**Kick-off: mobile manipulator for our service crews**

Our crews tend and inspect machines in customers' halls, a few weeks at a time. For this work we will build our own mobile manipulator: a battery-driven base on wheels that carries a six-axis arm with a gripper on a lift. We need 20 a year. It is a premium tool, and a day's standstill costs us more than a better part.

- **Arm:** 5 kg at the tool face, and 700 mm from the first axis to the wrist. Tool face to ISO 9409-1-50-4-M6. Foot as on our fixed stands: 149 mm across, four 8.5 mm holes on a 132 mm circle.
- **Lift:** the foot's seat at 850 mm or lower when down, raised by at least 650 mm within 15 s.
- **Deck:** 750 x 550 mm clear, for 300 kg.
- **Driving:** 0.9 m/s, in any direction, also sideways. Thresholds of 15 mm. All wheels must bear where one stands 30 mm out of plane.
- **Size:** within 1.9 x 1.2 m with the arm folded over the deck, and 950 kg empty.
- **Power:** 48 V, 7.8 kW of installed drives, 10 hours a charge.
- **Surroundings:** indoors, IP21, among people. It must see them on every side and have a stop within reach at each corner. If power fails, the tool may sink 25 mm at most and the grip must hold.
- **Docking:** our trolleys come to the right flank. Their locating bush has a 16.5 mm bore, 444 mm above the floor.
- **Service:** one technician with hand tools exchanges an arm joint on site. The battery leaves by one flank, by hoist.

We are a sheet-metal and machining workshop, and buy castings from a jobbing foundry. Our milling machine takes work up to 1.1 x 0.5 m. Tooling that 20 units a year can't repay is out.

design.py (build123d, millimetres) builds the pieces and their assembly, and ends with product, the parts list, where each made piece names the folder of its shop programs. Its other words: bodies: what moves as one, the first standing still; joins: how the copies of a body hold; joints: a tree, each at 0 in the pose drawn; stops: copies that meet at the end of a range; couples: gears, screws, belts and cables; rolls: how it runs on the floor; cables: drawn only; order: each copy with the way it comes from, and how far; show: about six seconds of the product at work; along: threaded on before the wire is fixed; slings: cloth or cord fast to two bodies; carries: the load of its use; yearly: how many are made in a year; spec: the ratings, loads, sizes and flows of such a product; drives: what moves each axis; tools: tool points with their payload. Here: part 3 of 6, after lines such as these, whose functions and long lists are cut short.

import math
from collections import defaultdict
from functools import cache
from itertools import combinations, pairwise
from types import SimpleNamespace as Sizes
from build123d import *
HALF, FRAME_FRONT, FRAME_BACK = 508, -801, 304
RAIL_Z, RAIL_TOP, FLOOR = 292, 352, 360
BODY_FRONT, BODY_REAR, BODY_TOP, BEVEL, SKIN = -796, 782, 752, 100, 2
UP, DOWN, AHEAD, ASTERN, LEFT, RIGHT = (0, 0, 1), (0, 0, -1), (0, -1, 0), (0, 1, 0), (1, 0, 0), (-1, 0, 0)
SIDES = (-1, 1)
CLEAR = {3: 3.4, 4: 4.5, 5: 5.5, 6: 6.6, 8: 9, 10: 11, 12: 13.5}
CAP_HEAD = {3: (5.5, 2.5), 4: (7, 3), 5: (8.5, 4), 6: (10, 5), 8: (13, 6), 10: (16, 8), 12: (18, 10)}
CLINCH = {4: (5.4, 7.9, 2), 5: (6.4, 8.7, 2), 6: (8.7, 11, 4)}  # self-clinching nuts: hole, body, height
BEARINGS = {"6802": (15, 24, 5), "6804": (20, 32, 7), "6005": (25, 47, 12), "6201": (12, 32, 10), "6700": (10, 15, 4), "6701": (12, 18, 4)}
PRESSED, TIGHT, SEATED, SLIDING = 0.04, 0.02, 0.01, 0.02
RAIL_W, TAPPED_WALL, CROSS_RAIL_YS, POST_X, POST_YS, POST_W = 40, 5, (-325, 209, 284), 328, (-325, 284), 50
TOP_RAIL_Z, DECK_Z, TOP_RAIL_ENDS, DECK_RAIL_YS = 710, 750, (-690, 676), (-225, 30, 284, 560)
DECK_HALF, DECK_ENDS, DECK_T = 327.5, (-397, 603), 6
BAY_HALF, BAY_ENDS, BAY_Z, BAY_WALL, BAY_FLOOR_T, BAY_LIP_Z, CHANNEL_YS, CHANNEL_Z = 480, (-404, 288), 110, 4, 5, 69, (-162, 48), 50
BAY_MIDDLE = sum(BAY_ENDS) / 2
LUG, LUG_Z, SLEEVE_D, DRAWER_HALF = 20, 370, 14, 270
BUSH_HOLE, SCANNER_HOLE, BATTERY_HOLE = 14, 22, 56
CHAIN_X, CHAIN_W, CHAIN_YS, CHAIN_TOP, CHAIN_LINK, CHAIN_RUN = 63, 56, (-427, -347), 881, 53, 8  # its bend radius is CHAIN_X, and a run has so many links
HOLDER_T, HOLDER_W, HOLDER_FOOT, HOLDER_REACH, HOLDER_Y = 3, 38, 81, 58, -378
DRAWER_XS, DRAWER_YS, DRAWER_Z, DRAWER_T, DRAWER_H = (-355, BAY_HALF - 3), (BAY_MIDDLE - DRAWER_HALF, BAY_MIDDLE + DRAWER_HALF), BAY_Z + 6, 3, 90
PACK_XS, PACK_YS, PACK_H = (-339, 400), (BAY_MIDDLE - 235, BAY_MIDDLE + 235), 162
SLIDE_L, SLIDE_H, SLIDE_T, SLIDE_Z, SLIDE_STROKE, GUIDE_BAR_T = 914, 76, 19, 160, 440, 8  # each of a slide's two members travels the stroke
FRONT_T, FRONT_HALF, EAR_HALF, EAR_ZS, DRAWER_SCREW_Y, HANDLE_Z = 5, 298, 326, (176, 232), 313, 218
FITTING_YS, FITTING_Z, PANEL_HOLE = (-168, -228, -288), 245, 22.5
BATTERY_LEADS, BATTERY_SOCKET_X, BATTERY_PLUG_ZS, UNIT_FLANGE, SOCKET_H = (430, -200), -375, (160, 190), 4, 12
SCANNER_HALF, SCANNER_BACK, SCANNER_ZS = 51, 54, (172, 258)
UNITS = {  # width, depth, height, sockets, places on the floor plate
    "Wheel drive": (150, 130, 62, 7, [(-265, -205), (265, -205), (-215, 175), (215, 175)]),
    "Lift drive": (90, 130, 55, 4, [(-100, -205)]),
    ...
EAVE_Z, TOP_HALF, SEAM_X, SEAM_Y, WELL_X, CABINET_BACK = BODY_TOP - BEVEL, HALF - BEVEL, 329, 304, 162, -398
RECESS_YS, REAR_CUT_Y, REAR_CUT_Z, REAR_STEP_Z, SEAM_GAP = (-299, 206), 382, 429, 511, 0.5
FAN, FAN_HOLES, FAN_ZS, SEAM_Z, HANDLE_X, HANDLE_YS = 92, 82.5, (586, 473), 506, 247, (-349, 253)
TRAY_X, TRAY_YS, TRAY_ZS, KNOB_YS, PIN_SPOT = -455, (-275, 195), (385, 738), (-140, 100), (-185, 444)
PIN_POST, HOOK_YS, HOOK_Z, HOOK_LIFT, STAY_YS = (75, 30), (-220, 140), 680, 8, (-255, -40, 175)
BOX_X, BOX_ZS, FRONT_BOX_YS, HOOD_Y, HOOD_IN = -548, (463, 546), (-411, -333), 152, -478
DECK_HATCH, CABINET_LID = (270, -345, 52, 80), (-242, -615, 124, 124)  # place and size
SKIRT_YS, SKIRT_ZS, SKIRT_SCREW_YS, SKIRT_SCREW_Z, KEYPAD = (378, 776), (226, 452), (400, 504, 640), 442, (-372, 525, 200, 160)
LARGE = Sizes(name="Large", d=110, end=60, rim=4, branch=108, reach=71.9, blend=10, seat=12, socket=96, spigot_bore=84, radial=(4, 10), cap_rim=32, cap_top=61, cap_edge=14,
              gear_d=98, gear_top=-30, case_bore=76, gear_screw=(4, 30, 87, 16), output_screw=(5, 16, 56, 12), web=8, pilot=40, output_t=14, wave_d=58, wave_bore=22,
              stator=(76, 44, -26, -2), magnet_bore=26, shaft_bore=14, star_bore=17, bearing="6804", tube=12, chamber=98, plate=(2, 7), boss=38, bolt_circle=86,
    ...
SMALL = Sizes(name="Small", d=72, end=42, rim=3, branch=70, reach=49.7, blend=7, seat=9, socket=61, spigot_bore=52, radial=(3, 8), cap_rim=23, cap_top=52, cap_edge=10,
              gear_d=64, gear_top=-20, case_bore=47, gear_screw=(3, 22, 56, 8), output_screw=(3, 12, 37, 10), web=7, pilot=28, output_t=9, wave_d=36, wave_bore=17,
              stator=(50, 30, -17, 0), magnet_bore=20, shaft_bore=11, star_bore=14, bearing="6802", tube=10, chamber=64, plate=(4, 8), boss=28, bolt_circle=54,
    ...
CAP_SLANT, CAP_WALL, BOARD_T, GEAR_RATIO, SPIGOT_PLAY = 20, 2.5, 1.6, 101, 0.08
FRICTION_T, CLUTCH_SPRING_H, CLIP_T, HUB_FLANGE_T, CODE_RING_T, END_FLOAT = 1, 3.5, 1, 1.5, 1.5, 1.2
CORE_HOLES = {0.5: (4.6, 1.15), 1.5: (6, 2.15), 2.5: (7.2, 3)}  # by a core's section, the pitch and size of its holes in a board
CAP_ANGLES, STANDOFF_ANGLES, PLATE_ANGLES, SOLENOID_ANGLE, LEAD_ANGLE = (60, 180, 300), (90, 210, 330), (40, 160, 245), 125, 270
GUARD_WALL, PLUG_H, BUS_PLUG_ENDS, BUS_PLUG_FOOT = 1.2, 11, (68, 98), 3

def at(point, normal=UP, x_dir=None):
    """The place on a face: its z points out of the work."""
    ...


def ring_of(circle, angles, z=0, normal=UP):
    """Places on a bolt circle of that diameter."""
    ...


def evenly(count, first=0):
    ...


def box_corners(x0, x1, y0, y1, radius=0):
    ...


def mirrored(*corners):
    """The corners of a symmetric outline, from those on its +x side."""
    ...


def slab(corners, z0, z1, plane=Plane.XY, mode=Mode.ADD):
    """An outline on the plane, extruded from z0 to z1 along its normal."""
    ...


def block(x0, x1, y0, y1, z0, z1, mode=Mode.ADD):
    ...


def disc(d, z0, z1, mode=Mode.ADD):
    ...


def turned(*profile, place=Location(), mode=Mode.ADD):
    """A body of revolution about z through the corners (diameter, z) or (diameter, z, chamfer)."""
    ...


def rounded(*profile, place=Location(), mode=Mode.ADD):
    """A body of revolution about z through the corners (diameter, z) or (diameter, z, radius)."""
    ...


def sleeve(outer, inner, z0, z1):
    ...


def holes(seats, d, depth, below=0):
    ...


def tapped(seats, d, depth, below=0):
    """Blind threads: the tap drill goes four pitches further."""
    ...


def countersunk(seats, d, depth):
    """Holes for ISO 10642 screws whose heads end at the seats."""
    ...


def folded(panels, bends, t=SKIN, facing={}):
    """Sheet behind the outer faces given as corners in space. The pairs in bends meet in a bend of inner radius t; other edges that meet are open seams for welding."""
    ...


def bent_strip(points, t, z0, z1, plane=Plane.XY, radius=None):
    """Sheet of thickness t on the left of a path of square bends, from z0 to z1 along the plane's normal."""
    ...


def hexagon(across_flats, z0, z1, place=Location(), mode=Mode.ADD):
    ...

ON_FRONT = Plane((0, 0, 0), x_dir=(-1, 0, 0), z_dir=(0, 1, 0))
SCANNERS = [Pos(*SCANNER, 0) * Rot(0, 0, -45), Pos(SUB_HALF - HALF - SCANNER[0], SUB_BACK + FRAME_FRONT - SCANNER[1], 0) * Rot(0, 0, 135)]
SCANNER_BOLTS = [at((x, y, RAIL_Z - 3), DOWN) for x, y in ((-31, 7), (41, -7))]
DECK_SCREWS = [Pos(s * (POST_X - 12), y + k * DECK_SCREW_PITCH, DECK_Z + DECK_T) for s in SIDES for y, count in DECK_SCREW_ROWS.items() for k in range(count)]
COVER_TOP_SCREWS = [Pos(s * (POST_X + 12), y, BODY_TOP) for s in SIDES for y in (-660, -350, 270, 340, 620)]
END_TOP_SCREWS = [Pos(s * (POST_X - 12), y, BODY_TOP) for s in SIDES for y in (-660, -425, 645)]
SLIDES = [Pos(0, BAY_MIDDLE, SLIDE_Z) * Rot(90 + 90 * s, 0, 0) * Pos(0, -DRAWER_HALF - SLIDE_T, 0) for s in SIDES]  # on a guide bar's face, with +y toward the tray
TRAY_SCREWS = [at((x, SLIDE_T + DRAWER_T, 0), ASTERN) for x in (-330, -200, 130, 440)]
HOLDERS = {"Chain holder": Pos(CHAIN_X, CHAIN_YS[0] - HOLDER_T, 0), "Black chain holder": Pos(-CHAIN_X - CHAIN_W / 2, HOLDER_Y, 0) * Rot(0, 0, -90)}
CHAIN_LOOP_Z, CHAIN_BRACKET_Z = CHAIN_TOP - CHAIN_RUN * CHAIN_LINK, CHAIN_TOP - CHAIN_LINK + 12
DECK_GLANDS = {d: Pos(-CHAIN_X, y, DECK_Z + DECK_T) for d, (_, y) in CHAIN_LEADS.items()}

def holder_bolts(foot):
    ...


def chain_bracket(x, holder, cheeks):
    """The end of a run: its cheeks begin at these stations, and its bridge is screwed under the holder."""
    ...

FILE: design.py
def make_energy_chain():
    """It hangs as a U from its fixed end, which is open astern, to the bracket on the lift's head; the loop rises half as far as the head."""
    # Its links are drawn as one piece that folds
    (front, back), half = CHAIN_YS, CHAIN_W / 2
    outer, inner = CHAIN_X + half, CHAIN_X - half
    band = mirrored((outer, CHAIN_LOOP_Z - outer, outer), (outer, CHAIN_BRACKET_Z), (inner, CHAIN_BRACKET_Z), (inner, CHAIN_LOOP_Z - inner, inner))
    links = [Pos(s * CHAIN_X, 0, CHAIN_LOOP_Z + k * CHAIN_LINK) for s in SIDES for k in range(CHAIN_RUN)]
    links += [Pos(0, 0, CHAIN_LOOP_Z) * Rot(0, a, 0) * Pos(CHAIN_X, 0, 0) for a in (45, 90, 135)]
    with BuildPart() as chain:
        for y in (front, back - 7):
            slab(band, y, y + 7, ON_FRONT)
        with Locations(*(link * Pos(s * (half - 3.5), 0, 0) for link in links for s in SIDES)):
            block(-2.5, 2.5, front + 7, back - 7, -8, 8)
        holes([link * at((0, y, 0), way) for link in links for y, way in ((front, AHEAD), (back, ASTERN))], 18, 2)
        with Locations(*(link * Pos(0, y, -CHAIN_LINK / 2) for link in links[:2 * CHAIN_RUN] if link.position.Z > CHAIN_LOOP_Z for y in CHAIN_YS)):
            Box(CHAIN_W, 3, 1.5, mode=Mode.SUBTRACT)  # the seams between the links
        chain_bracket(-CHAIN_X, "Black chain holder", [front])
    return chain.part


def make_deck_gland():
    with BuildPart() as gland:
        turned((10.2, -DECK_T - 2), (16, -DECK_T - 2), (16, 0), (18, 0), (18, 20, 3), (10.2, 20))
        hexagon(19, 0, 4)
        disc(10.2, -DECK_T - 2, 20, Mode.SUBTRACT)
    return gland.part


# ---------------------------------------------------------------- battery, scanners and electrics

DRAWER_FRONT = at((DRAWER_XS[1] + FRONT_T, 0, 0), LEFT, ASTERN)
DRAWER_SCREWS = [DRAWER_FRONT * Pos(BAY_MIDDLE + s * DRAWER_SCREW_Y, (BAY_Z + RAIL_Z) / 2, 0) for s in SIDES]
DRAWER_FITTINGS, DRAWER_HANDLE = [DRAWER_FRONT * Pos(y, FITTING_Z, 0) for y in FITTING_YS], DRAWER_FRONT * Pos(BAY_MIDDLE, HANDLE_Z, 0)
GRIP_SCREWS = [Pos(s * 59, e * 18, 2) for s in SIDES for e in SIDES]
PACK_Z = DRAWER_Z + DRAWER_T
PACK_BOLTS = [Pos(x, y, PACK_Z + 7) for x in (-290, 30, 350) for y in (PACK_YS[0] - 13, PACK_YS[1] + 13)]
BATTERY_SOCKET_SCREWS = [at((BATTERY_SOCKET_X, BATTERY_LEADS[1] + s * 22, BAY_Z - BAY_FLOOR_T), DOWN) for s in SIDES]
SCANNER_SCREWS = [at((s * (SCANNER_HALF + 3), 24, z), (s, 0, 0)) for s in SIDES for z in (200, 240)]
SCANNER_LEADS = [tuple((frame * Pos(-34, 76, 0)).position)[:2] for frame in SCANNERS]
HANDLE_HOLE = (104, 34)


def make_drawer_tray():
    top = DRAWER_Z + DRAWER_H
    with BuildPart() as tray:
        bent_strip([(DRAWER_YS[0], top), (DRAWER_YS[0], DRAWER_Z), (DRAWER_YS[1], DRAWER_Z), (DRAWER_YS[1], top)], DRAWER_T, *DRAWER_XS, Plane.YZ)
        holes(PACK_BOLTS, CLINCH[6][0], DRAWER_T, 7)
        holes([slide * seat for slide in SLIDES for seat in TRAY_SCREWS], CLEAR[6], DRAWER_T)
    return tray.part


def handle_holes(seats, t=SKIN):
    for seat in seats:
        slab(box_corners(-HANDLE_HOLE[0] / 2, HANDLE_HOLE[0] / 2, -HANDLE_HOLE[1] / 2, HANDLE_HOLE[1] / 2, 3), -t - 0.5, 0.5, Plane(seat), Mode.SUBTRACT)


def make_drawer_front():
    """Its two ears are screwed to the bay's jambs; the slides' locks are let go through the two slots."""
    low, high = EAR_ZS
    with BuildPart() as panel:
        slab(mirrored((FRONT_HALF, BAY_Z + 1, 3), (FRONT_HALF, low, 3), (EAR_HALF, low, 3), (EAR_HALF, high, 3), (FRONT_HALF, high, 3), (FRONT_HALF, RAIL_Z - 1, 3)), -FRONT_T, 0, Plane(DRAWER_FRONT * Pos(BAY_MIDDLE, 0, 0)))
        for y in (BAY_MIDDLE + s * (DRAWER_HALF + 7) for s in SIDES):
            slab(box_corners(y - 6, y + 6, SLIDE_Z - 14, SLIDE_Z + 14, 3), -FRONT_T, 0, Plane(DRAWER_FRONT), Mode.SUBTRACT)
        holes(DRAWER_SCREWS, CLEAR[8], FRONT_T)
        holes(DRAWER_FITTINGS, PANEL_HOLE, FRONT_T)
        holes([DRAWER_HANDLE * seat for seat in GRIP_SCREWS], 4, FRONT_T, 2)
        handle_holes([DRAWER_HANDLE], FRONT_T)
    return panel.part


def make_drawer_handle():
    x, y = (size / 2 - 0.15 for size in HANDLE_HOLE)
    with BuildPart() as grip:
        slab(box_corners(-x - 13, x + 13, -y - 8, y + 8, 3), 0, 2)
        slab(box_corners(-x, x, -y, y, 3), -30, 0)
        slab(box_corners(1.5 - x, x - 1.5, 1.5 - y, y - 1.5, 2), -28.5, 0, mode=Mode.SUBTRACT)
        slab(box_corners(1.5 - x, x - 1.5, 1.5 - y, y - 10, 2), 0, 2, mode=Mode.SUBTRACT)
        holes(GRIP_SCREWS, CLEAR[4], 2)
    return grip.part


def make_handle():
    """A recessed grip that snaps into a 2 mm panel."""
    x, y = (size / 2 - 0.15 for size in HANDLE_HOLE)
    with BuildPart() as grip:
        slab(box_corners(-x - 8, x + 8, -y - 8, y + 8, 3), 0, 2.5)
        slab(box_corners(-x, x, -y, y, 3), -22, 0)
        for s in SIDES:
            slab([(s * (y - 0.5), -SKIN - 0.05), (s * (y + 0.6), -SKIN - 0.05), (s * (y - 0.5), -10)], -14, 14, Plane.YZ)
        slab(box_corners(1.5 - x, x - 1.5, 1.5 - y, y - 1.5, 2), -20.5, 2.5, mode=Mode.SUBTRACT)
    return grip.part


def make_battery():
    """With the drawer right out, a hoist takes it by its four eyes."""
    with BuildPart() as pack:
        slab(box_corners(*PACK_XS, *PACK_YS, 8), PACK_Z, PACK_Z + PACK_H - 12)
        slab(box_corners(PACK_XS[0] + 6, PACK_XS[1] - 6, PACK_YS[0] + 6, PACK_YS[1] - 6, 8), PACK_Z, PACK_Z + PACK_H)
        block(*PACK_XS, PACK_YS[0] - 24, PACK_YS[1] + 24, PACK_Z, PACK_Z + 7)
        block(BATTERY_SOCKET_X - 4, PACK_XS[0], BATTERY_LEADS[1] - 25, BATTERY_LEADS[1] + 25, *BATTERY_PLUG_ZS)
        holes(PACK_BOLTS, CLEAR[6], 7)
        for x in (PACK_XS[0] + 110, PACK_XS[1] - 110):
            slab(box_corners(PACK_YS[0] - 24, PACK_YS[1] + 24, PACK_Z + PACK_H - 56, PACK_Z + PACK_H - 14, 8), x - 4, x + 4, Plane.YZ)
            holes([at((x + 4, y, PACK_Z + PACK_H - 32), LEFT) for y in (PACK_YS[0] - 10, PACK_YS[1] + 10)], 14, 8)
    return pack.part


def make_battery_socket():
    """The battery's plug runs into it as the drawer closes; its contacts float by 2."""
    x, y, (low, high) = BATTERY_SOCKET_X, BATTERY_LEADS[1], BATTERY_PLUG_ZS
    with BuildPart() as socket_body:
        slab(box_corners(x - 15, x + 15, y - 35, y + 35, 3), BAY_Z, high + 10)
        block(x - 4, x + 15, y - 27, y + 27, low - 2, high + 2, Mode.SUBTRACT)
        holes(BATTERY_SOCKET_SCREWS, 6, 14, BAY_FLOOR_T)
    return socket_body.part


def drawer_fitting(d, height):
    with BuildPart() as fitting:
        turned((0, -18), (22, -18), (22, 0), (34, 0), (34, 6, 1.5), (d, 6), (d, height, 1), (0, height))
    return fitting.part


def make_key_switch():
    return drawer_fitting(20, 10)


def make_charge_socket():
    return drawer_fitting(28, 10)


def make_charge_lamp():
    return drawer_fitting(24, 9)


def make_panel_nut():
    with BuildPart() as nut:
        sleeve(30, 22, -SKIN - 8, -SKIN)
        with PolarLocations(15.5, 8):
            Box(3, 4, 30, mode=Mode.SUBTRACT)
    return nut.part


def unit_screws(name):
    width, depth = UNITS[name][:2]
    return [Pos(s * (width / 2 - 12), s * (depth / 2 + 7), UNIT_FLANGE) for s in SIDES]


def unit_sockets(name):
    width, _, height, count, _ = UNITS[name]
    rows = math.ceil(count / (width // 18))
    across = math.ceil(count / rows)
    return [((k % across - (across - 1) / 2) * min((width - 4) / across, 40), (k // across - (rows - 1) / 2) * 36, height + SOCKET_H) for k in range(count)]


def electric_unit(name, fins=False):
    """A bought box on two flanges, with rows of keyed sockets on top."""
    width, depth, height, _, _ = UNITS[name]
    with BuildPart() as unit:
        slab(box_corners(-width / 2, width / 2, -depth / 2, depth / 2, 4), 0, height)
        slab(box_corners(-width / 2, width / 2, -depth / 2 - 14, depth / 2 + 14, 4), 0, UNIT_FLANGE)
        with Locations(*unit_sockets(name)):
            block(-8, 8, -12, 12, -SOCKET_H, 0)
            block(-2, 2, 12, 14, -SOCKET_H, 0)
        if fins:
            with Locations(*((0, s * (depth / 4 + 10), height) for s in SIDES)), GridLocations(14, 0, int(width // 14) - 1, 1):
                Box(7, depth / 2 - 20, 24, mode=Mode.SUBTRACT)
        holes(unit_screws(name), CLEAR[5], UNIT_FLANGE)
    return unit.part


def make_wheel_drive():
    return electric_unit("Wheel drive", True)


def make_lift_drive():
    return electric_unit("Lift drive", True)


def make_busbar_block():
    return electric_unit("Busbar block")


def make_arm_controller():
    return electric_unit("Arm controller")


def make_computer():
    return electric_unit("Computer", True)


def make_router():
    return electric_unit("Router")


def make_safety_controller():
    return electric_unit("Safety controller")


def make_converter():
    return electric_unit("Converter", True)


def make_terminal_block():
    return electric_unit("Terminal block")


def make_main_fuse():
    return electric_unit("Main fuse")


def make_contactor():
    return electric_unit("Contactor")


def grommet(hole):
    with BuildPart() as bush:
        turned((hole - 7, -8), (hole + 0.5, -8, 0.8), (hole + 0.5, 0), (hole + 4, 0), (hole + 4, 1.5), (hole - 7, 1.5))
    return bush.part


def make_cable_bush():
    return grommet(BUSH_HOLE)


def make_scanner_bush():
    return grommet(SCANNER_HOLE)


def make_battery_lead_bush():
    return grommet(BATTERY_HOLE)


def make_scanner_bracket():
    x = SCANNER_HALF + 3
    with BuildPart() as bracket:
        bent_strip([(x, 185), (x, RAIL_Z), (-x, RAIL_Z), (-x, 185)], 3, -18, 48, ON_FRONT)
        holes(SCANNER_BOLTS, CLEAR[5], 3)
        holes(SCANNER_SCREWS, CLEAR[5], 3)
    return bracket.part


def scanner_outline(inset=0):
    half = SCANNER_HALF - inset
    return mirrored((half, -half, half - 0.5), (half, SCANNER_BACK, 8))


def make_scanner_body():
    low, high = SCANNER_ZS
    with BuildPart() as body:
        slab(scanner_outline(), low, high)
        slab([(-17, 200), (17, 200), (17, 230, 12), (-17, 230, 12)], -SCANNER_HALF - 1, 5 - SCANNER_HALF, ON_FRONT, Mode.SUBTRACT)
        block(-6, 6, -SCANNER_HALF - 1, 2 - SCANNER_HALF, low, low + 20, Mode.SUBTRACT)
        holes(SCANNER_SCREWS, 5, 10, 3)
    return body.part


def make_scanner_plug():
    high = SCANNER_ZS[1]
    with BuildPart() as plug:
        slab(box_corners(-47, 47, -20, SCANNER_BACK, 4), high, high + 22)
        for gland in (at((x, -20, high + 12), AHEAD) for x in (2, 20, 37)):
            hexagon(14, 0, 6, gland)
            turned((0, 6), (12, 6), (12, 18, 2), (0, 18), place=gland)
    return plug.part


def make_scanner_hood():
    """The conical window, its cap and the guard under it."""
    low = SCANNER_ZS[0]
    with BuildPart() as hood:
        turned((0, low), (80, low), (80, low - 5), (72, low - 5), (90, low - 36), (92, low - 36), (92, low - 54, 2), (0, low - 54))
        block(-14, 14, 38, 50, low - 60, low)
        disc(100, low - 63, low - 59)
    return hood.part


def make_dock_sensor():
    """Its lug lies under the rail; it looks out along -x."""
    with BuildPart() as sensor:
        block(-20, 7, -11, 11, -4, 0)
        turned((0, 15), (36, 15), (36, 24), (30, 24), (30, 42, 2), (0, 42), place=at((0, 0, 16), RIGHT))
        block(-20, -15, -11, 11, -4, 4)
        disc(CLEAR[5], -4, 0, Mode.SUBTRACT)
    return sensor.part


def make_aerial():
    with BuildPart() as aerial:
        turned((0, -6), (6, -6), (6, 0), (12, 0), (12, 38, 2), (0, 38), place=at((0, 0, 0), RIGHT))
        turned((0, 0), (11, 0), (11, -30), (6.5, -156, 1), (0, -156), place=Pos(-31, 0, 0))
    return aerial.part


# ---------------------------------------------------------------- covers; s is -1 on the right flank and 1 on the left

ENDS = {-1: BODY_FRONT, 1: BODY_REAR}
SLOPE_Z = EAVE_Z + BEVEL / 2
LUG_SCREWS = [*(at((s * HALF, y, LUG_Z), (s, 0, 0), UP) for s in SIDES for y in (-620, -420, 255)), *(at((s * 375, BODY_FRONT, LUG_Z), AHEAD, UP) for s in SIDES), *(at((s * WELL_X, -420, LUG_Z), (-s, 0, 0), UP) for s in SIDES)]
RECESS_SCREWS = [Pos(18 - TOP_HALF, y, FLOOR + SKIN) for y in (-215, -50, 110)]
TRAY_DEPTH = -TOP_HALF - TRAY_X
KNOBS = [at((TRAY_X, y, TRAY_ZS[0] + 16), RIGHT) for y in KNOB_YS]
STAY_SCREWS = [at((-TOP_HALF, y, (TOP_RAIL_Z + DECK_Z) / 2), RIGHT, UP) for y in STAY_YS]
PIN_PLACE = at((TRAY_X + 2 * SKIN + 3, *PIN_SPOT), RIGHT, UP)
PIN_SCREWS = ring_of(44, evenly(4, 45), 13)
LATCH_SCREWS = [at((-490, RECESS_YS[1] - 6, z), AHEAD) for z in (482, 527)]
KEYPAD_PLACE = at((HALF, *KEYPAD[:2]), LEFT, ASTERN)
KEYPAD_SCREWS = [Pos(s * (KEYPAD[2] / 2 - 9), e * (KEYPAD[3] / 2 - 9), 4) for s in SIDES for e in SIDES]
FAN_SCREWS = [Pos(s * FAN_HOLES / 2, e * FAN_HOLES / 2, 3) for s in SIDES for e in SIDES]
TAB_SCREWS, LONE_TAB_SCREW = [Pos(11, e * 12, 0) for e in SIDES], Pos(-11, 0, 0)
DISPLAY_SCREWS = [Pos(s * 100, e * 42, 6) for s in SIDES for e in SIDES]


def lid_screws(width, length):
    return [Pos(s * (width / 2 - 7), e * (length / 2 - 7), SKIN) for s in SIDES for e in SIDES]


LID_PLACE = Pos(*CABINET_LID[:2], BODY_TOP)
LID_SCREWS = [LID_PLACE * seat for seat in lid_screws(*CABINET_LID[2:])]


def end_slope(x, e, x_dir=LEFT):
    return at((x, ENDS[e] - e * BEVEL / 2, SLOPE_Z), (0, e, 1), x_dir)


def side_slope(s, y, x_dir=None):
    return at((s * (HALF - BEVEL / 2), y, SLOPE_Z), (s, 0, 1), x_dir or (-s, 0, 1))


def fan_seats(s, e):
    return [at((s * (HALF - BEVEL / 2), ENDS[e] - e * BEVEL / 2, z), (s, e, 0), UP) for z in (FAN_ZS if e < 0 else FAN_ZS[:1])]


def stop_seat(s, e):
    return at((s * (TOP_HALF + BEVEL / 3), ENDS[e] - e * 2 * BEVEL / 3, EAVE_Z + BEVEL / 3), (s, e, 1))


def end_tabs(s, e):
    """Tabs behind the seam between a side cover and an end cover; their x points at the end cover."""
    upright = at((s * SEAM_X, ENDS[e], SEAM_Z if e < 0 else FAN_ZS[0]), (0, e, 0), (-s, 0, 0))
    return [upright, end_slope(s * SEAM_X, e, (-s, 0, 0))] if e < 0 else [upright]

def side_tabs(s):
    """Tabs behind the seam between a side cover and a rear cover; their x points at the side cover."""
    return [at((s * HALF, SEAM_Y, SEAM_Z), (s, 0, 0), AHEAD), side_slope(s, SEAM_Y, AHEAD)]


def tab_screws(tabs):
    return [tab * seat for tab in tabs for seat in TAB_SCREWS]


def lone_screws(tabs):
    return [tab * LONE_TAB_SCREW for tab in tabs]


def side_seam_screws(s):
    """They hold three of a side cover's tabs; the fourth is welded on."""
    return tab_screws(side_tabs(s)) + lone_screws(end_tabs(s, -1)[1:])


def skirt_screws(s):
    return [at((s * HALF, y, SKIRT_SCREW_Z), (s, 0, 0)) for y in SKIRT_SCREW_YS]


def flank(s, start, end, low=FLOOR):
    """The slope and the wall under it, between two stations."""
    return ([(s * TOP_HALF, start, BODY_TOP), (s * HALF, start, EAVE_Z), (s * HALF, end, EAVE_Z), (s * TOP_HALF, end, BODY_TOP)],
            [(s * HALF, start, EAVE_Z), (s * HALF, start, low), (s * HALF, end, low), (s * HALF, end, EAVE_Z)])


def corner_panels(s, e, low, far):
    """The top strip as far as far, and what folds round the corner."""
    y, knee, seam = ENDS[e], ENDS[e] - e * BEVEL, s * (SEAM_X + SEAM_GAP)
    return {"top": [(seam, knee, BODY_TOP), (s * TOP_HALF, knee, BODY_TOP), (s * TOP_HALF, far, BODY_TOP), (seam, far, BODY_TOP)],
            "facet": [(s * HALF, knee, EAVE_Z), (s * TOP_HALF, y, EAVE_Z), (s * TOP_HALF, y, low), (s * HALF, knee, low)],
            "gable": [(s * HALF, knee, EAVE_Z), (s * TOP_HALF, knee, BODY_TOP), (s * TOP_HALF, y, EAVE_Z)],
            "end": [(s * TOP_HALF, y, EAVE_Z), (seam, y, EAVE_Z), (seam, y, low), (s * TOP_HALF, y, low)],
            "end slope": [(s * TOP_HALF, y, EAVE_Z), (s * TOP_HALF, knee, BODY_TOP), (seam, knee, BODY_TOP), (seam, y, EAVE_Z)]}


CORNER_BENDS = [("top", "slope"), ("slope", "wall"), ("wall", "facet"), ("facet", "gable"), ("facet", "end"), ("top", "end slope")]


def corner_holes(s, e):
    holes(fan_seats(s, e), FAN - 6, SKIN)
    holes([fan * seat for fan in fan_seats(s, e) for seat in FAN_SCREWS], CLEAR[4], SKIN, 3)
    holes([stop_seat(s, e)], PANEL_HOLE, SKIN)


def on_side(seats, s, y0=BODY_FRONT - 1, y1=BODY_REAR + 1, x0=0, x1=HALF + 1):
    return [seat for seat in seats if x0 < seat.position.X * s < x1 and y0 < seat.position.Y < y1]


def side_cover(s):
    knee, end = BODY_FRONT + BEVEL, SEAM_Y - SEAM_GAP
    panels, bends = corner_panels(s, -1, FLOOR, end), list(CORNER_BENDS)
    panels["slope"], panels["wall"] = flank(s, knee, end if s > 0 else RECESS_YS[0])
    if s < 0:
        panels["post slope"], panels["post"] = flank(s, RECESS_YS[1], end)
        for name, y in zip(("wall return", "post return"), RECESS_YS):
            panels[name] = [(-HALF, y, FLOOR), (-HALF, y, EAVE_Z), (-TOP_HALF - 6, y, BODY_TOP - 6), (-TOP_HALF - 6, y, FLOOR)]
        bends += [("top", "post slope"), ("post slope", "post"), ("wall", "wall return"), ("post", "post return")]
    with BuildPart() as cover:
        folded(panels, bends, facing={"wall return": ASTERN, "post return": AHEAD})
        corner_holes(s, -1)
        holes(on_side(LUG_SCREWS + COVER_TOP_SCREWS, s, y1=SEAM_Y, x0=SEAM_X) + side_seam_screws(s), CLEAR[5], SKIN)
        handle_holes([side_slope(s, y) for y in HANDLE_YS])
        if s < 0:
            holes(LATCH_SCREWS, CLINCH[5][0], SKIN, 6)
        else:
            slab(box_corners(-80, 80, -60, 60, 6), -SKIN, 0, Plane(KEYPAD_PLACE), Mode.SUBTRACT)
            holes([KEYPAD_PLACE * seat for seat in KEYPAD_SCREWS], CLINCH[4][0], SKIN, 4)
    return cover.part


def make_right_cover():
    return side_cover(-1)


def make_left_cover():
    return side_cover(1)


def rear_cover(s):
    knee, start, x, step = BODY_REAR - BEVEL, SEAM_Y + SEAM_GAP, s * HALF, REAR_STEP_Z
    panels = corner_panels(s, 1, step + SKIN, start)
    panels["slope"], _ = flank(s, start, knee)
    panels["wall"] = [(x, y, z) for y, z in ((start, EAVE_Z), (knee, EAVE_Z), (knee, step), (BODY_REAR, step), (BODY_REAR, REAR_CUT_Z), (REAR_CUT_Y, REAR_CUT_Z), (REAR_CUT_Y, FLOOR), (start, FLOOR))]
    panels["tail"] = [(u, BODY_REAR, z) for u, z in ((x, step), (s * (SEAM_X + SEAM_GAP), step), (s * (SEAM_X + SEAM_GAP), REAR_CUT_Z), (x, REAR_CUT_Z))]
    with BuildPart() as cover:
        folded(panels, CORNER_BENDS + [("wall", "tail")])
        corner_holes(s, 1)
        holes(on_side(COVER_TOP_SCREWS, s, y0=SEAM_Y) + lone_screws(side_tabs(s)), CLEAR[5], SKIN)
        holes(skirt_screws(s), CLINCH[5][0], SKIN)
    return cover.part


def make_right_rear_cover():
    return rear_cover(-1)


def make_left_rear_cover():
    return rear_cover(1)


def make_corner_shelf():
    """Closes the step under a rear corner's facet. The corner lies at the origin."""
    with BuildPart() as shelf:
        slab([(-SKIN, -SKIN, 3), (-SKIN, 3 - BEVEL), (-6, 3 - BEVEL), (3 - BEVEL, -6), (3 - BEVEL, -SKIN)], REAR_STEP_Z - SKIN, REAR_STEP_Z)
    return shelf.part


def end_panels(e, x0, x1, low, far):
    y, knee = ENDS[e], ENDS[e] - e * BEVEL
    stations = [(y, low), (y, EAVE_Z), (knee, BODY_TOP), (far, BODY_TOP)]
    return {name: [(x0, *a), (x1, *a), (x1, *b), (x0, *b)] for name, a, b in zip(("wall", "slope", "top"), stations, stations[1:])}


def cabinet(s):
    x = s * WELL_X
    panels = end_panels(-1, x, s * (SEAM_X - SEAM_GAP), FLOOR, CABINET_BACK)
    panels["inner"] = [(x, BODY_FRONT, FLOOR), (x, BODY_FRONT, EAVE_Z), (x, BODY_FRONT + BEVEL, BODY_TOP), (x, CABINET_BACK, BODY_TOP), (x, CABINET_BACK, FLOOR)]
    with BuildPart() as cover:
        folded(panels, [("wall", "slope"), ("slope", "top"), ("wall", "inner")])
        holes(on_side(LUG_SCREWS + END_TOP_SCREWS, s, y1=0, x1=SEAM_X) + tab_screws(end_tabs(s, -1)), CLEAR[5], SKIN)
        handle_holes([end_slope(s * HANDLE_X, -1)])
        if s < 0:
            holes([LID_PLACE], CABINET_LID[2] - 12, SKIN)
            holes(LID_SCREWS, CLINCH[4][0], SKIN, SKIN)
    return cover.part


def make_right_cabinet():
    return cabinet(-1)


def make_left_cabinet():
    return cabinet(1)


def make_tail_cover():
    half = SEAM_X - SEAM_GAP
    with BuildPart() as cover:
        folded(end_panels(1, -half, half, REAR_CUT_Z, DECK_ENDS[1] + 1), [("wall", "slope"), ("slope", "top")])
        holes([seat for s in SIDES for seat in on_side(END_TOP_SCREWS, s, y0=0) + tab_screws(end_tabs(s, 1))], CLEAR[5], SKIN)
        handle_holes([end_slope(s * HANDLE_X, 1) for s in SIDES])
        slab(box_corners(-90, 90, -44, 44, 4), -SKIN, 0, Plane(end_slope(0, 1)), Mode.SUBTRACT)
        holes([end_slope(0, 1) * seat for seat in DISPLAY_SCREWS], CLINCH[4][0], SKIN, 6)
    return cover.part


def make_seam_tab():
    with BuildPart() as tab:
        slab(box_corners(-22, 20, -22, 22, 3), -SKIN - 5, -SKIN)
        holes([*TAB_SCREWS, LONE_TAB_SCREW], 5, 5, SKIN)
    return tab.part


def make_recess_wall():
    with BuildPart() as wall:
        bent_strip([(TOP_HALF - 30, FLOOR), (TOP_HALF, FLOOR), (TOP_HALF, DECK_Z - 4)], SKIN, RECESS_YS[0] - 4, RECESS_YS[1] + 4, ON_FRONT)
        holes(RECESS_SCREWS + STAY_SCREWS, CLEAR[5], SKIN)
        for y in HOOK_YS:
            block(-TOP_HALF, SKIN - TOP_HALF, y - 3, y + 3, HOOK_Z, HOOK_Z + 14 + HOOK_LIFT, Mode.SUBTRACT)
        holes(KNOBS, CLINCH[5][0], SKIN, TRAY_DEPTH)
    return wall.part


def pan(x, rim, ys, zs, sides=range(4)):
    """A face at x with flanges back to rim; sides picks from bottom, rear, top and front."""
    corners = [(ys[0], zs[0]), (ys[1], zs[0]), (ys[1], zs[1]), (ys[0], zs[1])]
    panels = {"face": [(x, *c) for c in corners]}
    for k in sides:
        a, b, depth = corners[k], corners[(k + 1) % 4], rim[k]
        panels[k] = [(x, *a), (x, *b), (depth, *b), (depth, *a)]
    folded(panels, [("face", k) for k in sides])


def make_wall_stay():
    """Ties the recess wall's top to the top rail. The wall lies at z = 0."""
    with BuildPart() as stay:
        block(-LUG / 2, LUG / 2, -LUG / 2, LUG / 2, POST_X + POST_W / 2 + SKIN - TOP_HALF, 0)
        tapped([Location()], 5, 12)
    return stay.part


def make_side_tray():
    """It hangs on two hooks, and lifts off over the locating pin."""
    (y, z), (width, depth) = PIN_SPOT, PIN_POST
    with BuildPart() as tray:
        pan(TRAY_X, [-TOP_HALF] * 4, TRAY_YS, TRAY_ZS)
        holes(KNOBS, CLEAR[5], SKIN)
        slab(box_corners(y - 31, y + 31, z - 32 - HOOK_LIFT, z + 31, 31), TRAY_X, TRAY_X + SKIN, Plane.YZ, Mode.SUBTRACT)
        block(TRAY_X + 2 * SKIN + 2, -TOP_HALF, y - width / 2 - 2, y + width / 2 + 2, TRAY_ZS[0], TRAY_ZS[0] + SKIN, Mode.SUBTRACT)
    return tray.part


def make_tray_hook():
    wall, nose = SKIN + 0.5 - TOP_HALF, HOOK_Z + 1 - HOOK_LIFT
    with BuildPart() as hook:
        slab([(TRAY_X + SKIN, HOOK_Z - 14), (-TOP_HALF - 8, HOOK_Z), (wall, HOOK_Z), (wall + 2, nose), (wall + 9, nose, 2), (wall + 9, HOOK_Z + 12, 5), (TRAY_X + SKIN, HOOK_Z + 12)], -1.5, 1.5, Plane.XZ)
    return hook.part


def make_pin_plate():
    """Stands on the floor plate behind the tray, and leads the locating pin's load into the frame."""
    (y, z), (width, depth), face = PIN_SPOT, PIN_POST, PIN_PLACE.position.X
    with BuildPart() as plate:
        block(face, face + depth, y - width / 2, y + width / 2, FLOOR, z + width / 2)
        holes([PIN_PLACE], 16, depth)
        tapped([PIN_PLACE * seat for seat in PIN_SCREWS], 5, 14, 13)
    return plate.part


def make_knob_sleeve():
    with BuildPart() as tube:
        sleeve(10, 6, -TRAY_DEPTH, -SKIN)
    return tube.part


def make_knob():
    with BuildPart() as knob:
        rounded((0, -52), (5, -52), (5, 0), (24, 0), (22, 12, 7), (0, 12))
    return knob.part


def make_locating_pin():
    with BuildPart() as pin:
        turned((0, -12), (15.97, -12, 0.5), (15.97, 0), (60, 0, 0.5), (60, 13, 1), (24, 13), (24, 37, 1), (16, 37), (16, 77), (8, 99, 0.5), (0, 99))
        holes(PIN_SCREWS, CLEAR[5], 13)
    return pin.part


def make_latch_box():
    with BuildPart() as box:
        pan(BOX_X, [-HALF] * 4, FRONT_BOX_YS, BOX_ZS)
    return box.part


def make_latch_hood():
    with BuildPart() as hood:
        bent_strip([(-HOOD_IN, BOX_ZS[0]), (-BOX_X, BOX_ZS[0]), (-BOX_X, BOX_ZS[1]), (-HOOD_IN, BOX_ZS[1])], SKIN, HOOD_Y, RECESS_YS[1], ON_FRONT)
    return hood.part


def make_roller_latch():
    y, (low, high) = RECESS_YS[1], (BOX_ZS[0] + 9, BOX_ZS[1] - 9)
    with BuildPart() as latch:
        block(BOX_X + 5, HOOD_IN, y - 6, y, low, high)
        for z in (low, high - 5):
            block(BOX_X + 5, -497, HOOD_Y + 2, y, z, z + 5)
        with Locations((-534, HOOD_Y + 12, 0), (-506, HOOD_Y + 12, 0)):
            disc(14, low, high)
        block(BOX_X + 5, -497, HOOD_Y + 22, y, low + 22, high - 22)
        holes(LATCH_SCREWS, CLEAR[5], 6)
    return latch.part


def skirt(end):
    with BuildPart() as sheet:
        slab([(SKIRT_YS[0] + 8, SKIRT_ZS[1]), (SKIRT_YS[0] + 8, REAR_CUT_Z), (SKIRT_YS[0], SKIRT_ZS[0], 3), (end, SKIRT_ZS[0], 3), (end, SKIRT_ZS[1])], -1.5, 1.5, Plane.YZ)
        holes([at((1.5, y, SKIRT_SCREW_Z), LEFT) for y in SKIRT_SCREW_YS], CLEAR[5], 3)
    return sheet.part


def make_right_skirt():
    return skirt(SKIRT_YS[1])


def make_left_skirt():
    return skirt(SKIRT_SCREW_YS[-1] + 10)


def make_skirt_strip():
    with BuildPart() as strip:
        slab(box_corners(SKIRT_YS[0] + 8, SKIRT_YS[1], REAR_CUT_Z, SKIRT_ZS[1] + 2, 2), -1, 1, Plane.YZ)
        holes([at((1, y, SKIRT_SCREW_Z), LEFT) for y in SKIRT_SCREW_YS], CLEAR[5], SKIN)
    return strip.part


def make_fan():
    with BuildPart() as fan:
        slab(box_corners(-FAN / 2, FAN / 2, -FAN / 2, FAN / 2, 5), -SKIN - 25, -SKIN)
        disc(FAN - 4, -SKIN - 25, -SKIN, Mode.SUBTRACT)
        disc(34, -SKIN - 25, -SKIN - 2)
        with PolarLocations(30.5, 4, 45):
            block(-15, 15, -1.5, 1.5, -SKIN - 25, -SKIN - 22)
        with Locations((0, 0, -SKIN - 11)), PolarLocations(28, 7):
            Box(28, 24, 1.2, rotation=(35, 0, 0))
        holes(FAN_SCREWS, 4, 14, SKIN + 3)
    return fan.part


def make_fan_guard():
    half = FAN / 2 + 2
    with BuildPart() as guard:
        slab(box_corners(-half, half, -half, half, 4), 0, 3)
        disc(FAN - 4, 0, 3, Mode.SUBTRACT)
        for d in (68, 46, 24):
            sleeve(d + 2, d - 2, 0, 3)
        with PolarLocations(28, 6):
            Box(37, 2, 3, rotation=(0, 0, 14), align=(Align.CENTER, Align.CENTER, Align.MIN))
        holes(FAN_SCREWS, CLEAR[4], 3)
    return guard.part


def make_stop_button():
    with BuildPart() as button:
        rounded((0, -34), (22, -34), (22, 0), (29, 0), (29, 10, 1.5), (22, 10), (22, 24), (40, 26, 1), (40, 34, 4), (18, 38, 20), (0, 38))
    return button.part


def make_keypad():
    width, height = KEYPAD[2:]
    with BuildPart() as keypad:
        slab(box_corners(-width / 2, width / 2, -height / 2, height / 2, 4), 0, 4)
        slab(box_corners(-79, 79, -59, 59, 6), -30, 0)
        with GridLocations(40, 40, 4, 3):
            disc(26, 4, 9)
        holes(KEYPAD_SCREWS, CLEAR[4], 4)
    return keypad.part


def make_display():
    with BuildPart() as display:
        slab(box_corners(-108, 108, -52, 52, 4), 0, 6)
        slab(box_corners(-89, 89, -43, 43, 4), -24, 0)
        block(-78, 78, -40, 40, 5, 6, Mode.SUBTRACT)
        holes(DISPLAY_SCREWS, CLEAR[4], 6)
    return display.part


DECK_TAPS = {514: (73,), 496: (10, 30), 439: (95, 295), 240: (200,), 204: (10, 30), -45: (95, 295), -71: (131,), -146: (131,), -223: (131,), -357: (200,)}
DECK_PLUGS = [Pos(s * x, y, DECK_Z + DECK_T) for y, xs in DECK_TAPS.items() for x in xs for s in SIDES]
DECK_HATCHES, DECK_HATCH_SCREWS = [Pos(s * DECK_HATCH[0], DECK_HATCH[1], DECK_Z + DECK_T) for s in SIDES], lid_screws(*DECK_HATCH[2:])


def make_deck():
    front, back = DECK_ENDS
    with BuildPart() as deck:
        slab(mirrored((100, CHAIN_YS[1] + 12, 6), (100, front), (DECK_HALF, front, 2), (DECK_HALF, back, 2)), DECK_Z, DECK_Z + DECK_T)
        holes(DECK_SCREWS, CLEAR[5], DECK_T)
        holes(DECK_PLUGS + [HOLDERS["Black chain holder"] * seat for seat in holder_bolts(DECK_Z + DECK_T - HOLDER_T)], 6, DECK_T)
        holes(DECK_GLANDS.values(), 16, DECK_T)
        for hatch in DECK_HATCHES:
            slab(box_corners(-14, 14, -28, 28, 8), -DECK_T, 0, Plane(hatch), Mode.SUBTRACT)
            holes([hatch * seat for seat in DECK_HATCH_SCREWS], 4, DECK_T, SKIN)
    return deck.part


def lid(width, length):
    """Bedded in sealant over a cable or service opening."""
    with BuildPart() as plate:
        slab(box_corners(-width / 2, width / 2, -length / 2, length / 2, 8), 0, SKIN)
        holes(lid_screws(width, length), CLEAR[4], SKIN)
    return plate.part


def make_deck_hatch():
    return lid(*DECK_HATCH[2:])


def make_cabinet_lid():
    return lid(*CABINET_LID[2:])


# ---------------------------------------------------------------- arm

BRANCH = Rot(0, 90, 0)


def radial_seats(j, place):
    """The screws round a socket whose mouth is at place; they hold a spigot and lie under the cover band."""
    return [place * Rot(0, 0, a) * at((j.branch / 2 - 1.3, 0, -j.seat / 2), LEFT) for a in evenly(6, 30)]


def socket(j, place, depth=None):
    """Cuts the band's seat, the bore and the screw holes of a socket."""
    depth, seat = depth or j.seat, j.branch - 2
    turned((0, 0), (j.socket + 1, 0), (j.socket, -0.5), (j.socket, -depth), (0, -depth), place=place, mode=Mode.SUBTRACT)
    turned((0, 0), (seat, 0), (seat, -j.seat), (seat + 16, -j.seat), (seat + 16, 2 * j.d), (0, 2 * j.d), place=place, mode=Mode.SUBTRACT)
    countersunk(radial_seats(j, place), j.radial[0], (j.branch - j.socket) / 2)


def spigot_threads(j, mouth):
    holes(radial_seats(j, mouth), j.radial[0], (j.branch - j.spigot_bore) / 2 - 1, 1)


def branch_mouth(j):
    return Pos(j.reach, 0, 0) * BRANCH


def output_mouth(j):
    """Where the mouth of the next link's socket lies."""
    return Pos(0, 0, -j.end - j.rim)


def cap_plane(j):
    return Plane((Pos(0, 0, j.cap_rim) * Rot(0, -CAP_SLANT, 0)))


def gear_seats(j):
    return ring_of(j.gear_screw[2], evenly(j.gear_screw[3]), 2 - j.end + j.gear_screw[0] + 0.5, DOWN)


def output_seats(j):
    return ring_of(j.output_screw[2], evenly(j.output_screw[3]), 2 - j.end - j.web, DOWN)


def plate_seats(j, angles, z=None):
    return ring_of(j.bolt_circle + 3 * (angles == PLATE_ANGLES), angles, j.plate[1] if z is None else z)


def solenoid_seat(j):
    return Rot(0, 0, SOLENOID_ANGLE) * Pos(j.solenoid[1], 0, j.plate[1])


def lead_seat(j):
    return Rot(0, 0, LEAD_ANGLE) * Pos(j.stator[0] / 2 - 2, 0, j.plate[1])


BUS_PLUG_SCREW = at((LARGE.reach - LARGE.seat + BUS_PLUG_FOOT, 0, -22), LEFT)


@cache
def housing_skin(name):
    """The barrel and its branch with the blend between them, both longer than they end up."""
    j = {"Large": LARGE, "Small": SMALL}[name]
    with BuildPart() as skin:
        Cylinder(j.d / 2, 2 * j.d, rotation=(0, 0, 180))
        with Locations(BRANCH):
            disc(j.branch, 0, j.d)
        fillet([e for e in skin.edges() if e.geom_type not in (GeomType.LINE, GeomType.CIRCLE)], j.blend)
    return skin.part


def housing(j):
    stator_d, _, stator_z, _ = j.stator
    window_d, window_z, window_x = j.window
    with BuildPart() as casting:
        add(housing_skin(j.name))
        split(bisect_by=cap_plane(j), keep=Keep.BOTTOM)
        split(bisect_by=Plane.XY.offset(-j.end), keep=Keep.TOP)
        socket(j, branch_mouth(j))
        turned((0, -j.end), (j.gear_d + 1, -j.end), (j.gear_d, 0.5 - j.end), (j.gear_d, j.gear_top), (stator_d - 6, j.gear_top), (stator_d - 6, stator_z), (stator_d, stator_z),
               (stator_d, j.plate[0] - 0.5), (stator_d + 1, j.plate[0]), (j.chamber, j.plate[0]), (j.chamber, j.d), (0, j.d), mode=Mode.SUBTRACT)
        holes([Pos(0, 0, window_z) * branch_mouth(j)], window_d, j.reach - window_x)
        tapped(ring_of(j.gear_screw[2], evenly(j.gear_screw[3]), j.gear_top, DOWN), j.gear_screw[0], 2.25 * j.gear_screw[0])
        tapped(plate_seats(j, PLATE_ANGLES, j.plate[0]), 3, 7)
        if j is LARGE:
            tapped([BUS_PLUG_SCREW], 3, 8, BUS_PLUG_FOOT)
    return casting.part


def cap(j):
    head_z = j.plate[0] + 0.5 + j.cap_screw
    with BuildPart() as lid:
        rounded((0, 0), (j.d, 0), (j.d, j.cap_top - 1.5, j.cap_edge), (j.d / 4, j.cap_top, j.d), (0, j.cap_top))
        rounded((0, 0), (j.d - 2 * CAP_WALL, 0), (j.d - 2 * CAP_WALL, j.cap_top - 1.5 - CAP_WALL, j.cap_edge - CAP_WALL), (0, j.cap_top - CAP_WALL), mode=Mode.SUBTRACT)
        split(bisect_by=cap_plane(j), keep=Keep.TOP)
        with Locations(*plate_seats(j, CAP_ANGLES, 0)):
            disc(8.4, j.plate[1], j.cap_top - 3.6)
        holes(plate_seats(j, CAP_ANGLES, j.cap_top), 6, j.cap_top - head_z)
        holes(plate_seats(j, CAP_ANGLES, j.cap_top), CLEAR[3], j.cap_top)
    return lid.part


def output_flange(j):
    top, mouth, (_, bearing_d, width) = 2 - j.end, -j.end - j.rim, BEARINGS[j.bearing]
    tip, floor, seat = mouth - j.seat + 1, top - j.web, top - 2
    with BuildPart() as flange:
        turned((j.tube + 0.1, floor, 0.3), (j.spigot_bore, floor), (j.spigot_bore, tip), (j.socket - SPIGOT_PLAY, tip, 0.5), (j.socket - SPIGOT_PLAY, mouth), (j.d - 6, mouth), (j.d - 6, -j.end - 0.5, 0.3),
               (j.case_bore - 2, -j.end - 0.5), (j.case_bore - 2, top), (j.pilot - 0.03, top), (j.pilot - 0.03, seat + width + 1, 0.3), (bearing_d + SLIDING, seat + width + 1, 0.3), (bearing_d + SLIDING, seat),
               (bearing_d - 3, seat), (bearing_d - 3, seat - 1), (j.tube + 0.1, seat - 1))
        holes(output_seats(j), CLEAR[j.output_screw[0]], j.web)
        spigot_threads(j, output_mouth(j))
    return flange.part


def clutch_heights(j):
    """The clutch hub's foot, its clip's underside, its flange's underside, and its head."""
    _, z, t = j.star
    flange = z + t + FRICTION_T
    return j.plate[0] + BEARINGS[j.bearing][2] + 0.5, z - FRICTION_T - CLUTCH_SPRING_H - CLIP_T, flange, flange + HUB_FLANGE_T + CODE_RING_T


def tube_bearing_z(j):
    return clutch_heights(j)[3] - BEARINGS[j.tube_bearing][2]


def rotor_shaft(j):
    bore, _, width = BEARINGS[j.bearing]
    front, hub, top = -j.end, clutch_heights(j)[0], tube_bearing_z(j) - 0.5
    with BuildPart() as shaft:
        turned((j.shaft_bore, front), (bore + 0.01, front, 0.3), (bore + 0.01, front + width), (j.wave_bore + PRESSED, front + width, 0.3), (j.wave_bore + PRESSED, j.gear_top), (j.magnet_bore - 0.05, j.gear_top, 0.3),
               (j.magnet_bore - 0.05, j.stator[3] - 2), (j.magnet_bore + 2, j.stator[3] - 2), (j.magnet_bore + 2, j.stator[3]), (bore + 2.5, j.stator[3]), (bore + 2.5, j.plate[0]), (bore + 0.01, j.plate[0]),
               (bore + 0.01, hub, 0.1), (j.star_bore + PRESSED, hub), (j.star_bore + PRESSED, top, 0.3), (j.shaft_bore, top))
    return shaft.part


def bearing_plate(j):
    """The rear bearing slides in it against a wave washer, which takes up the joint's end float."""
    (_, bearing_d, width), (low, high) = BEARINGS[j.bearing], j.plate
    shoulder = low + width + END_FLOAT
    with BuildPart() as plate:
        turned((bearing_d + SLIDING, low, 0.3), (j.chamber - 0.05, low, 0.3), (j.chamber - 0.05, high), (j.boss, high), (j.boss, shoulder + 1.5, 0.5), (bearing_d - 3, shoulder + 1.5),
               (bearing_d - 3, shoulder), (bearing_d + SLIDING, shoulder))
        holes(plate_seats(j, PLATE_ANGLES), CLEAR[3], high - low)
        holes(plate_seats(j, CAP_ANGLES + STANDOFF_ANGLES), 3, high - low)
        holes([solenoid_seat(j)], 4, high - low)
        holes([lead_seat(j)], j.lead_hole, high - low)
    return plate.part


def wave_spring(outer, inner, z0, z1):
    # Drawn as the room that it fills, pressed a little into both faces; its waves are left out
    with BuildPart() as spring:
        sleeve(outer, inner, z0 - 0.02, z1 + 0.02)
    return spring.part


def bearing_spring(j):
    (_, bearing_d, width), low = BEARINGS[j.bearing], j.plate[0]
    return wave_spring(bearing_d - 0.3, bearing_d - 4, low + width, low + width + END_FLOAT)


def clutch_hub(j):
    """Pressed on the rotor shaft. It carries the star wheel's clutch and the motor's code ring, and in its head the bearing that centres the wire tube."""
    (foot, clip, flange, head), seat, bearing_d = clutch_heights(j), tube_bearing_z(j), BEARINGS[j.tube_bearing][1] - SEATED
    bore = [(bearing_d, head, 0.2), (bearing_d, seat), (j.star_bore, seat)]
    with BuildPart() as hub:
        turned((j.star_bore, foot, 0.2), (j.hub - 0.05, foot, 0.3), (j.hub - 0.05, flange), (j.clutch_d, flange), (j.clutch_d, flange + HUB_FLANGE_T), (j.hub - 0.05, flange + HUB_FLANGE_T), (j.hub - 0.05, head, 0.3), *bore)
        turned((j.hub - 1, clip - 0.1), (j.hub + 1, clip - 0.1), (j.hub + 1, clip + CLIP_T), (j.hub - 1, clip + CLIP_T), mode=Mode.SUBTRACT)
    return hub.part


def friction_washer(j):
    with BuildPart() as washer:
        sleeve(j.clutch_d, j.hub + 0.2, 0, FRICTION_T)
    return washer.part


def clutch_spring(j):
    low = clutch_heights(j)[1] + CLIP_T
    return wave_spring(j.hub + 5, j.hub + 0.5, low, low + CLUTCH_SPRING_H)


def clutch_clip(j):
    low = clutch_heights(j)[1] - 0.1
    with BuildPart() as clip:
        sleeve(j.hub + 4, j.hub - 1, low, low + CLIP_T + 0.1)
        block(0, j.hub, -1.5, 1.5, low, low + CLIP_T + 0.1, Mode.SUBTRACT)
    return clip.part


def star_wheel(j):
    """The solenoid's pin springs up between its six spokes when the power goes. It slips between its two washers a little above the joint's peak torque."""
    d, z, t = j.star
    spoke = [(j.star_root / 2, -d / 18, 1), (d / 2 + 2, -d / 24, 0.5), (d / 2 + 2, d / 24, 0.5), (j.star_root / 2, d / 18, 1)]
    with BuildPart() as star:
        slab([(*tuple(Vector(x, y).rotate(Axis.Z, a))[:2], r) for a in evenly(6) for x, y, r in spoke], z, z + t)
        disc(j.hub, z, z + t, Mode.SUBTRACT)
    return star.part


def drive_board(j):
    """The bare board, underside at z = 0, notched for the cap's bosses and drilled for the cores of the supply and the motor."""
    (supply_pitch, supply_hole), (motor_pitch, motor_hole) = (CORE_HOLES[section] for section in j.cores)
    with BuildPart() as board:
        disc(j.board[0], 0, BOARD_T)
        disc(j.tube + 2, 0, BOARD_T, Mode.SUBTRACT)
        with Locations(*plate_seats(j, CAP_ANGLES, 0)):
            disc(9.4, 0, BOARD_T, Mode.SUBTRACT)
            block(0, 10, -4.7, 4.7, 0, BOARD_T, Mode.SUBTRACT)
        holes(plate_seats(j, STANDOFF_ANGLES, BOARD_T), 3.2, BOARD_T)
        holes([Pos(j.lead[2], s * supply_pitch / 2, BOARD_T) for s in SIDES], supply_hole, BOARD_T)
        holes([Pos(k * motor_pitch, -j.guard_r, BOARD_T) for k in (-1, 0, 1)], motor_hole, BOARD_T)
    return board.part


def wire_tube(j):
    low, high = 2 - j.end - j.web, j.board[1] + 12
    with BuildPart() as tube:
        turned((j.tube - 2, low), (j.tube + SEATED, low, 0.3), (j.tube + SEATED, high, 0.3), (j.tube - 2, high))
    return tube.part


def cover_band(j):
    """Stretched over the socket's seat."""
    with BuildPart() as band:
        sleeve(j.branch + 1, j.branch - 3.5, -j.seat, 0)
    return band.part


def seal_ring(j):
    """Stretched onto the output flange; the next link's socket squeezes it 0.5 against the housing."""
    with BuildPart() as ring:
        rounded((j.d - 7, -j.end - j.rim), (j.d - 0.6, -j.end - j.rim, 1), (j.d - 0.6, 0.5 - j.end, 1), (j.d - 7, 0.5 - j.end))
    return ring.part


def gear_case(j):
    with BuildPart() as case:
        sleeve(j.gear_d - 0.02, j.case_bore, 2 - j.end, j.gear_top)
        holes(gear_seats(j), CLEAR[j.gear_screw[0]], j.end)
        holes(gear_seats(j), CAP_HEAD[j.gear_screw[0]][0] + 0.5, 10, -10)
    return case.part


def gear_output(j):
    """The crossed roller bearing's inner ring with the flexspline."""
    low, cup = 2 - j.end, j.wave_d + 0.2
    with BuildPart() as output:
        turned((j.pilot, low), (j.case_bore - 0.06, low), (j.case_bore - 0.06, low + j.output_t), (cup + 3, low + j.output_t), (cup + 3, j.gear_top - 1), (cup, j.gear_top - 1), (cup, low + j.output_t), (j.pilot, low + j.output_t))
        holes(output_seats(j), j.output_screw[0], j.output_t - 1, j.web)
    return output.part


def wave_generator(j):
    with BuildPart() as wave:
        sleeve(j.wave_d, j.wave_bore, 4 - j.end + j.output_t, j.gear_top)
    return wave.part


def stator(j):
    d, bore, low, high = j.stator
    with BuildPart() as winding:
        sleeve(d - 0.04, bore, low, high)
        with Locations((0, 0, high)), PolarLocations((d + bore) / 4 - 1, 12, 20):
            Box((d - bore) / 2 - 4, 1.5, 6, mode=Mode.SUBTRACT)
    return winding.part


def magnet_ring(j):
    with BuildPart() as ring:
        sleeve(j.stator[1] - 1, j.magnet_bore, j.stator[2] + 2, j.stator[3] - 2)
    return ring.part


def solenoid(j):
    # The pin is drawn as it stands under power, pulled in below the star wheel
    high = j.star[1] - j.plate[1] - 2.5
    with BuildPart() as coil:
        turned((0, -3.5), (4, -3.5), (4, 0), (j.solenoid[0], 0), (j.solenoid[0], high, 0.5), (3, high), (3, high + 1.5), (0, high + 1.5))
    return coil.part


def motor_code_ring(j):
    with BuildPart() as ring:
        sleeve(j.encoder_d, j.hub, clutch_heights(j)[3] - CODE_RING_T, clutch_heights(j)[3])
    return ring.part


def code_ring_screw(j):
    return at((-j.tube / 2 - 4, 0, j.board[1] + 9.5), RIGHT)


def output_code_ring(j):
    """A set screw holds its hub, so that it comes off when the board is changed."""
    with BuildPart() as ring:
        sleeve(j.tube + 12, j.tube + 0.05, j.board[1] + 4.5, j.board[1] + 7)
        sleeve(j.tube + 8, j.tube + 0.05, j.board[1] + 7, j.board[1] + 12)
        holes([code_ring_screw(j)], 3, 5)
    return ring.part


def standoff(j):
    high = j.board[1] - j.plate[1]
    with BuildPart() as post:
        hexagon(5, 0, high)
        disc(3, -3.5, 0)
        disc(3, high - 7, high, Mode.SUBTRACT)
    return post.part


def make_large_housing():
    return housing(LARGE)


def make_small_housing():
    return housing(SMALL)


def make_large_cap():
    return cap(LARGE)


def make_small_cap():
    return cap(SMALL)


def make_large_output_flange():
    return output_flange(LARGE)


def make_small_output_flange():
    return output_flange(SMALL)


def make_large_rotor_shaft():
    return rotor_shaft(LARGE)


def make_small_rotor_shaft():
    return rotor_shaft(SMALL)


def make_large_bearing_plate():
    return bearing_plate(LARGE)


def make_small_bearing_plate():
    return bearing_plate(SMALL)


def make_large_star_wheel():
    return star_wheel(LARGE)


def make_small_star_wheel():
    return star_wheel(SMALL)


def make_large_bearing_spring():
    return bearing_spring(LARGE)


def make_small_bearing_spring():
    return bearing_spring(SMALL)


def make_large_clutch_hub():
    return clutch_hub(LARGE)


def make_small_clutch_hub():
    return clutch_hub(SMALL)


def make_large_friction_washer():
    return friction_washer(LARGE)


def make_small_friction_washer():
    return friction_washer(SMALL)


def make_large_clutch_spring():
    return clutch_spring(LARGE)


def make_small_clutch_spring():
    return clutch_spring(SMALL)


def make_large_clutch_clip():
    return clutch_clip(LARGE)
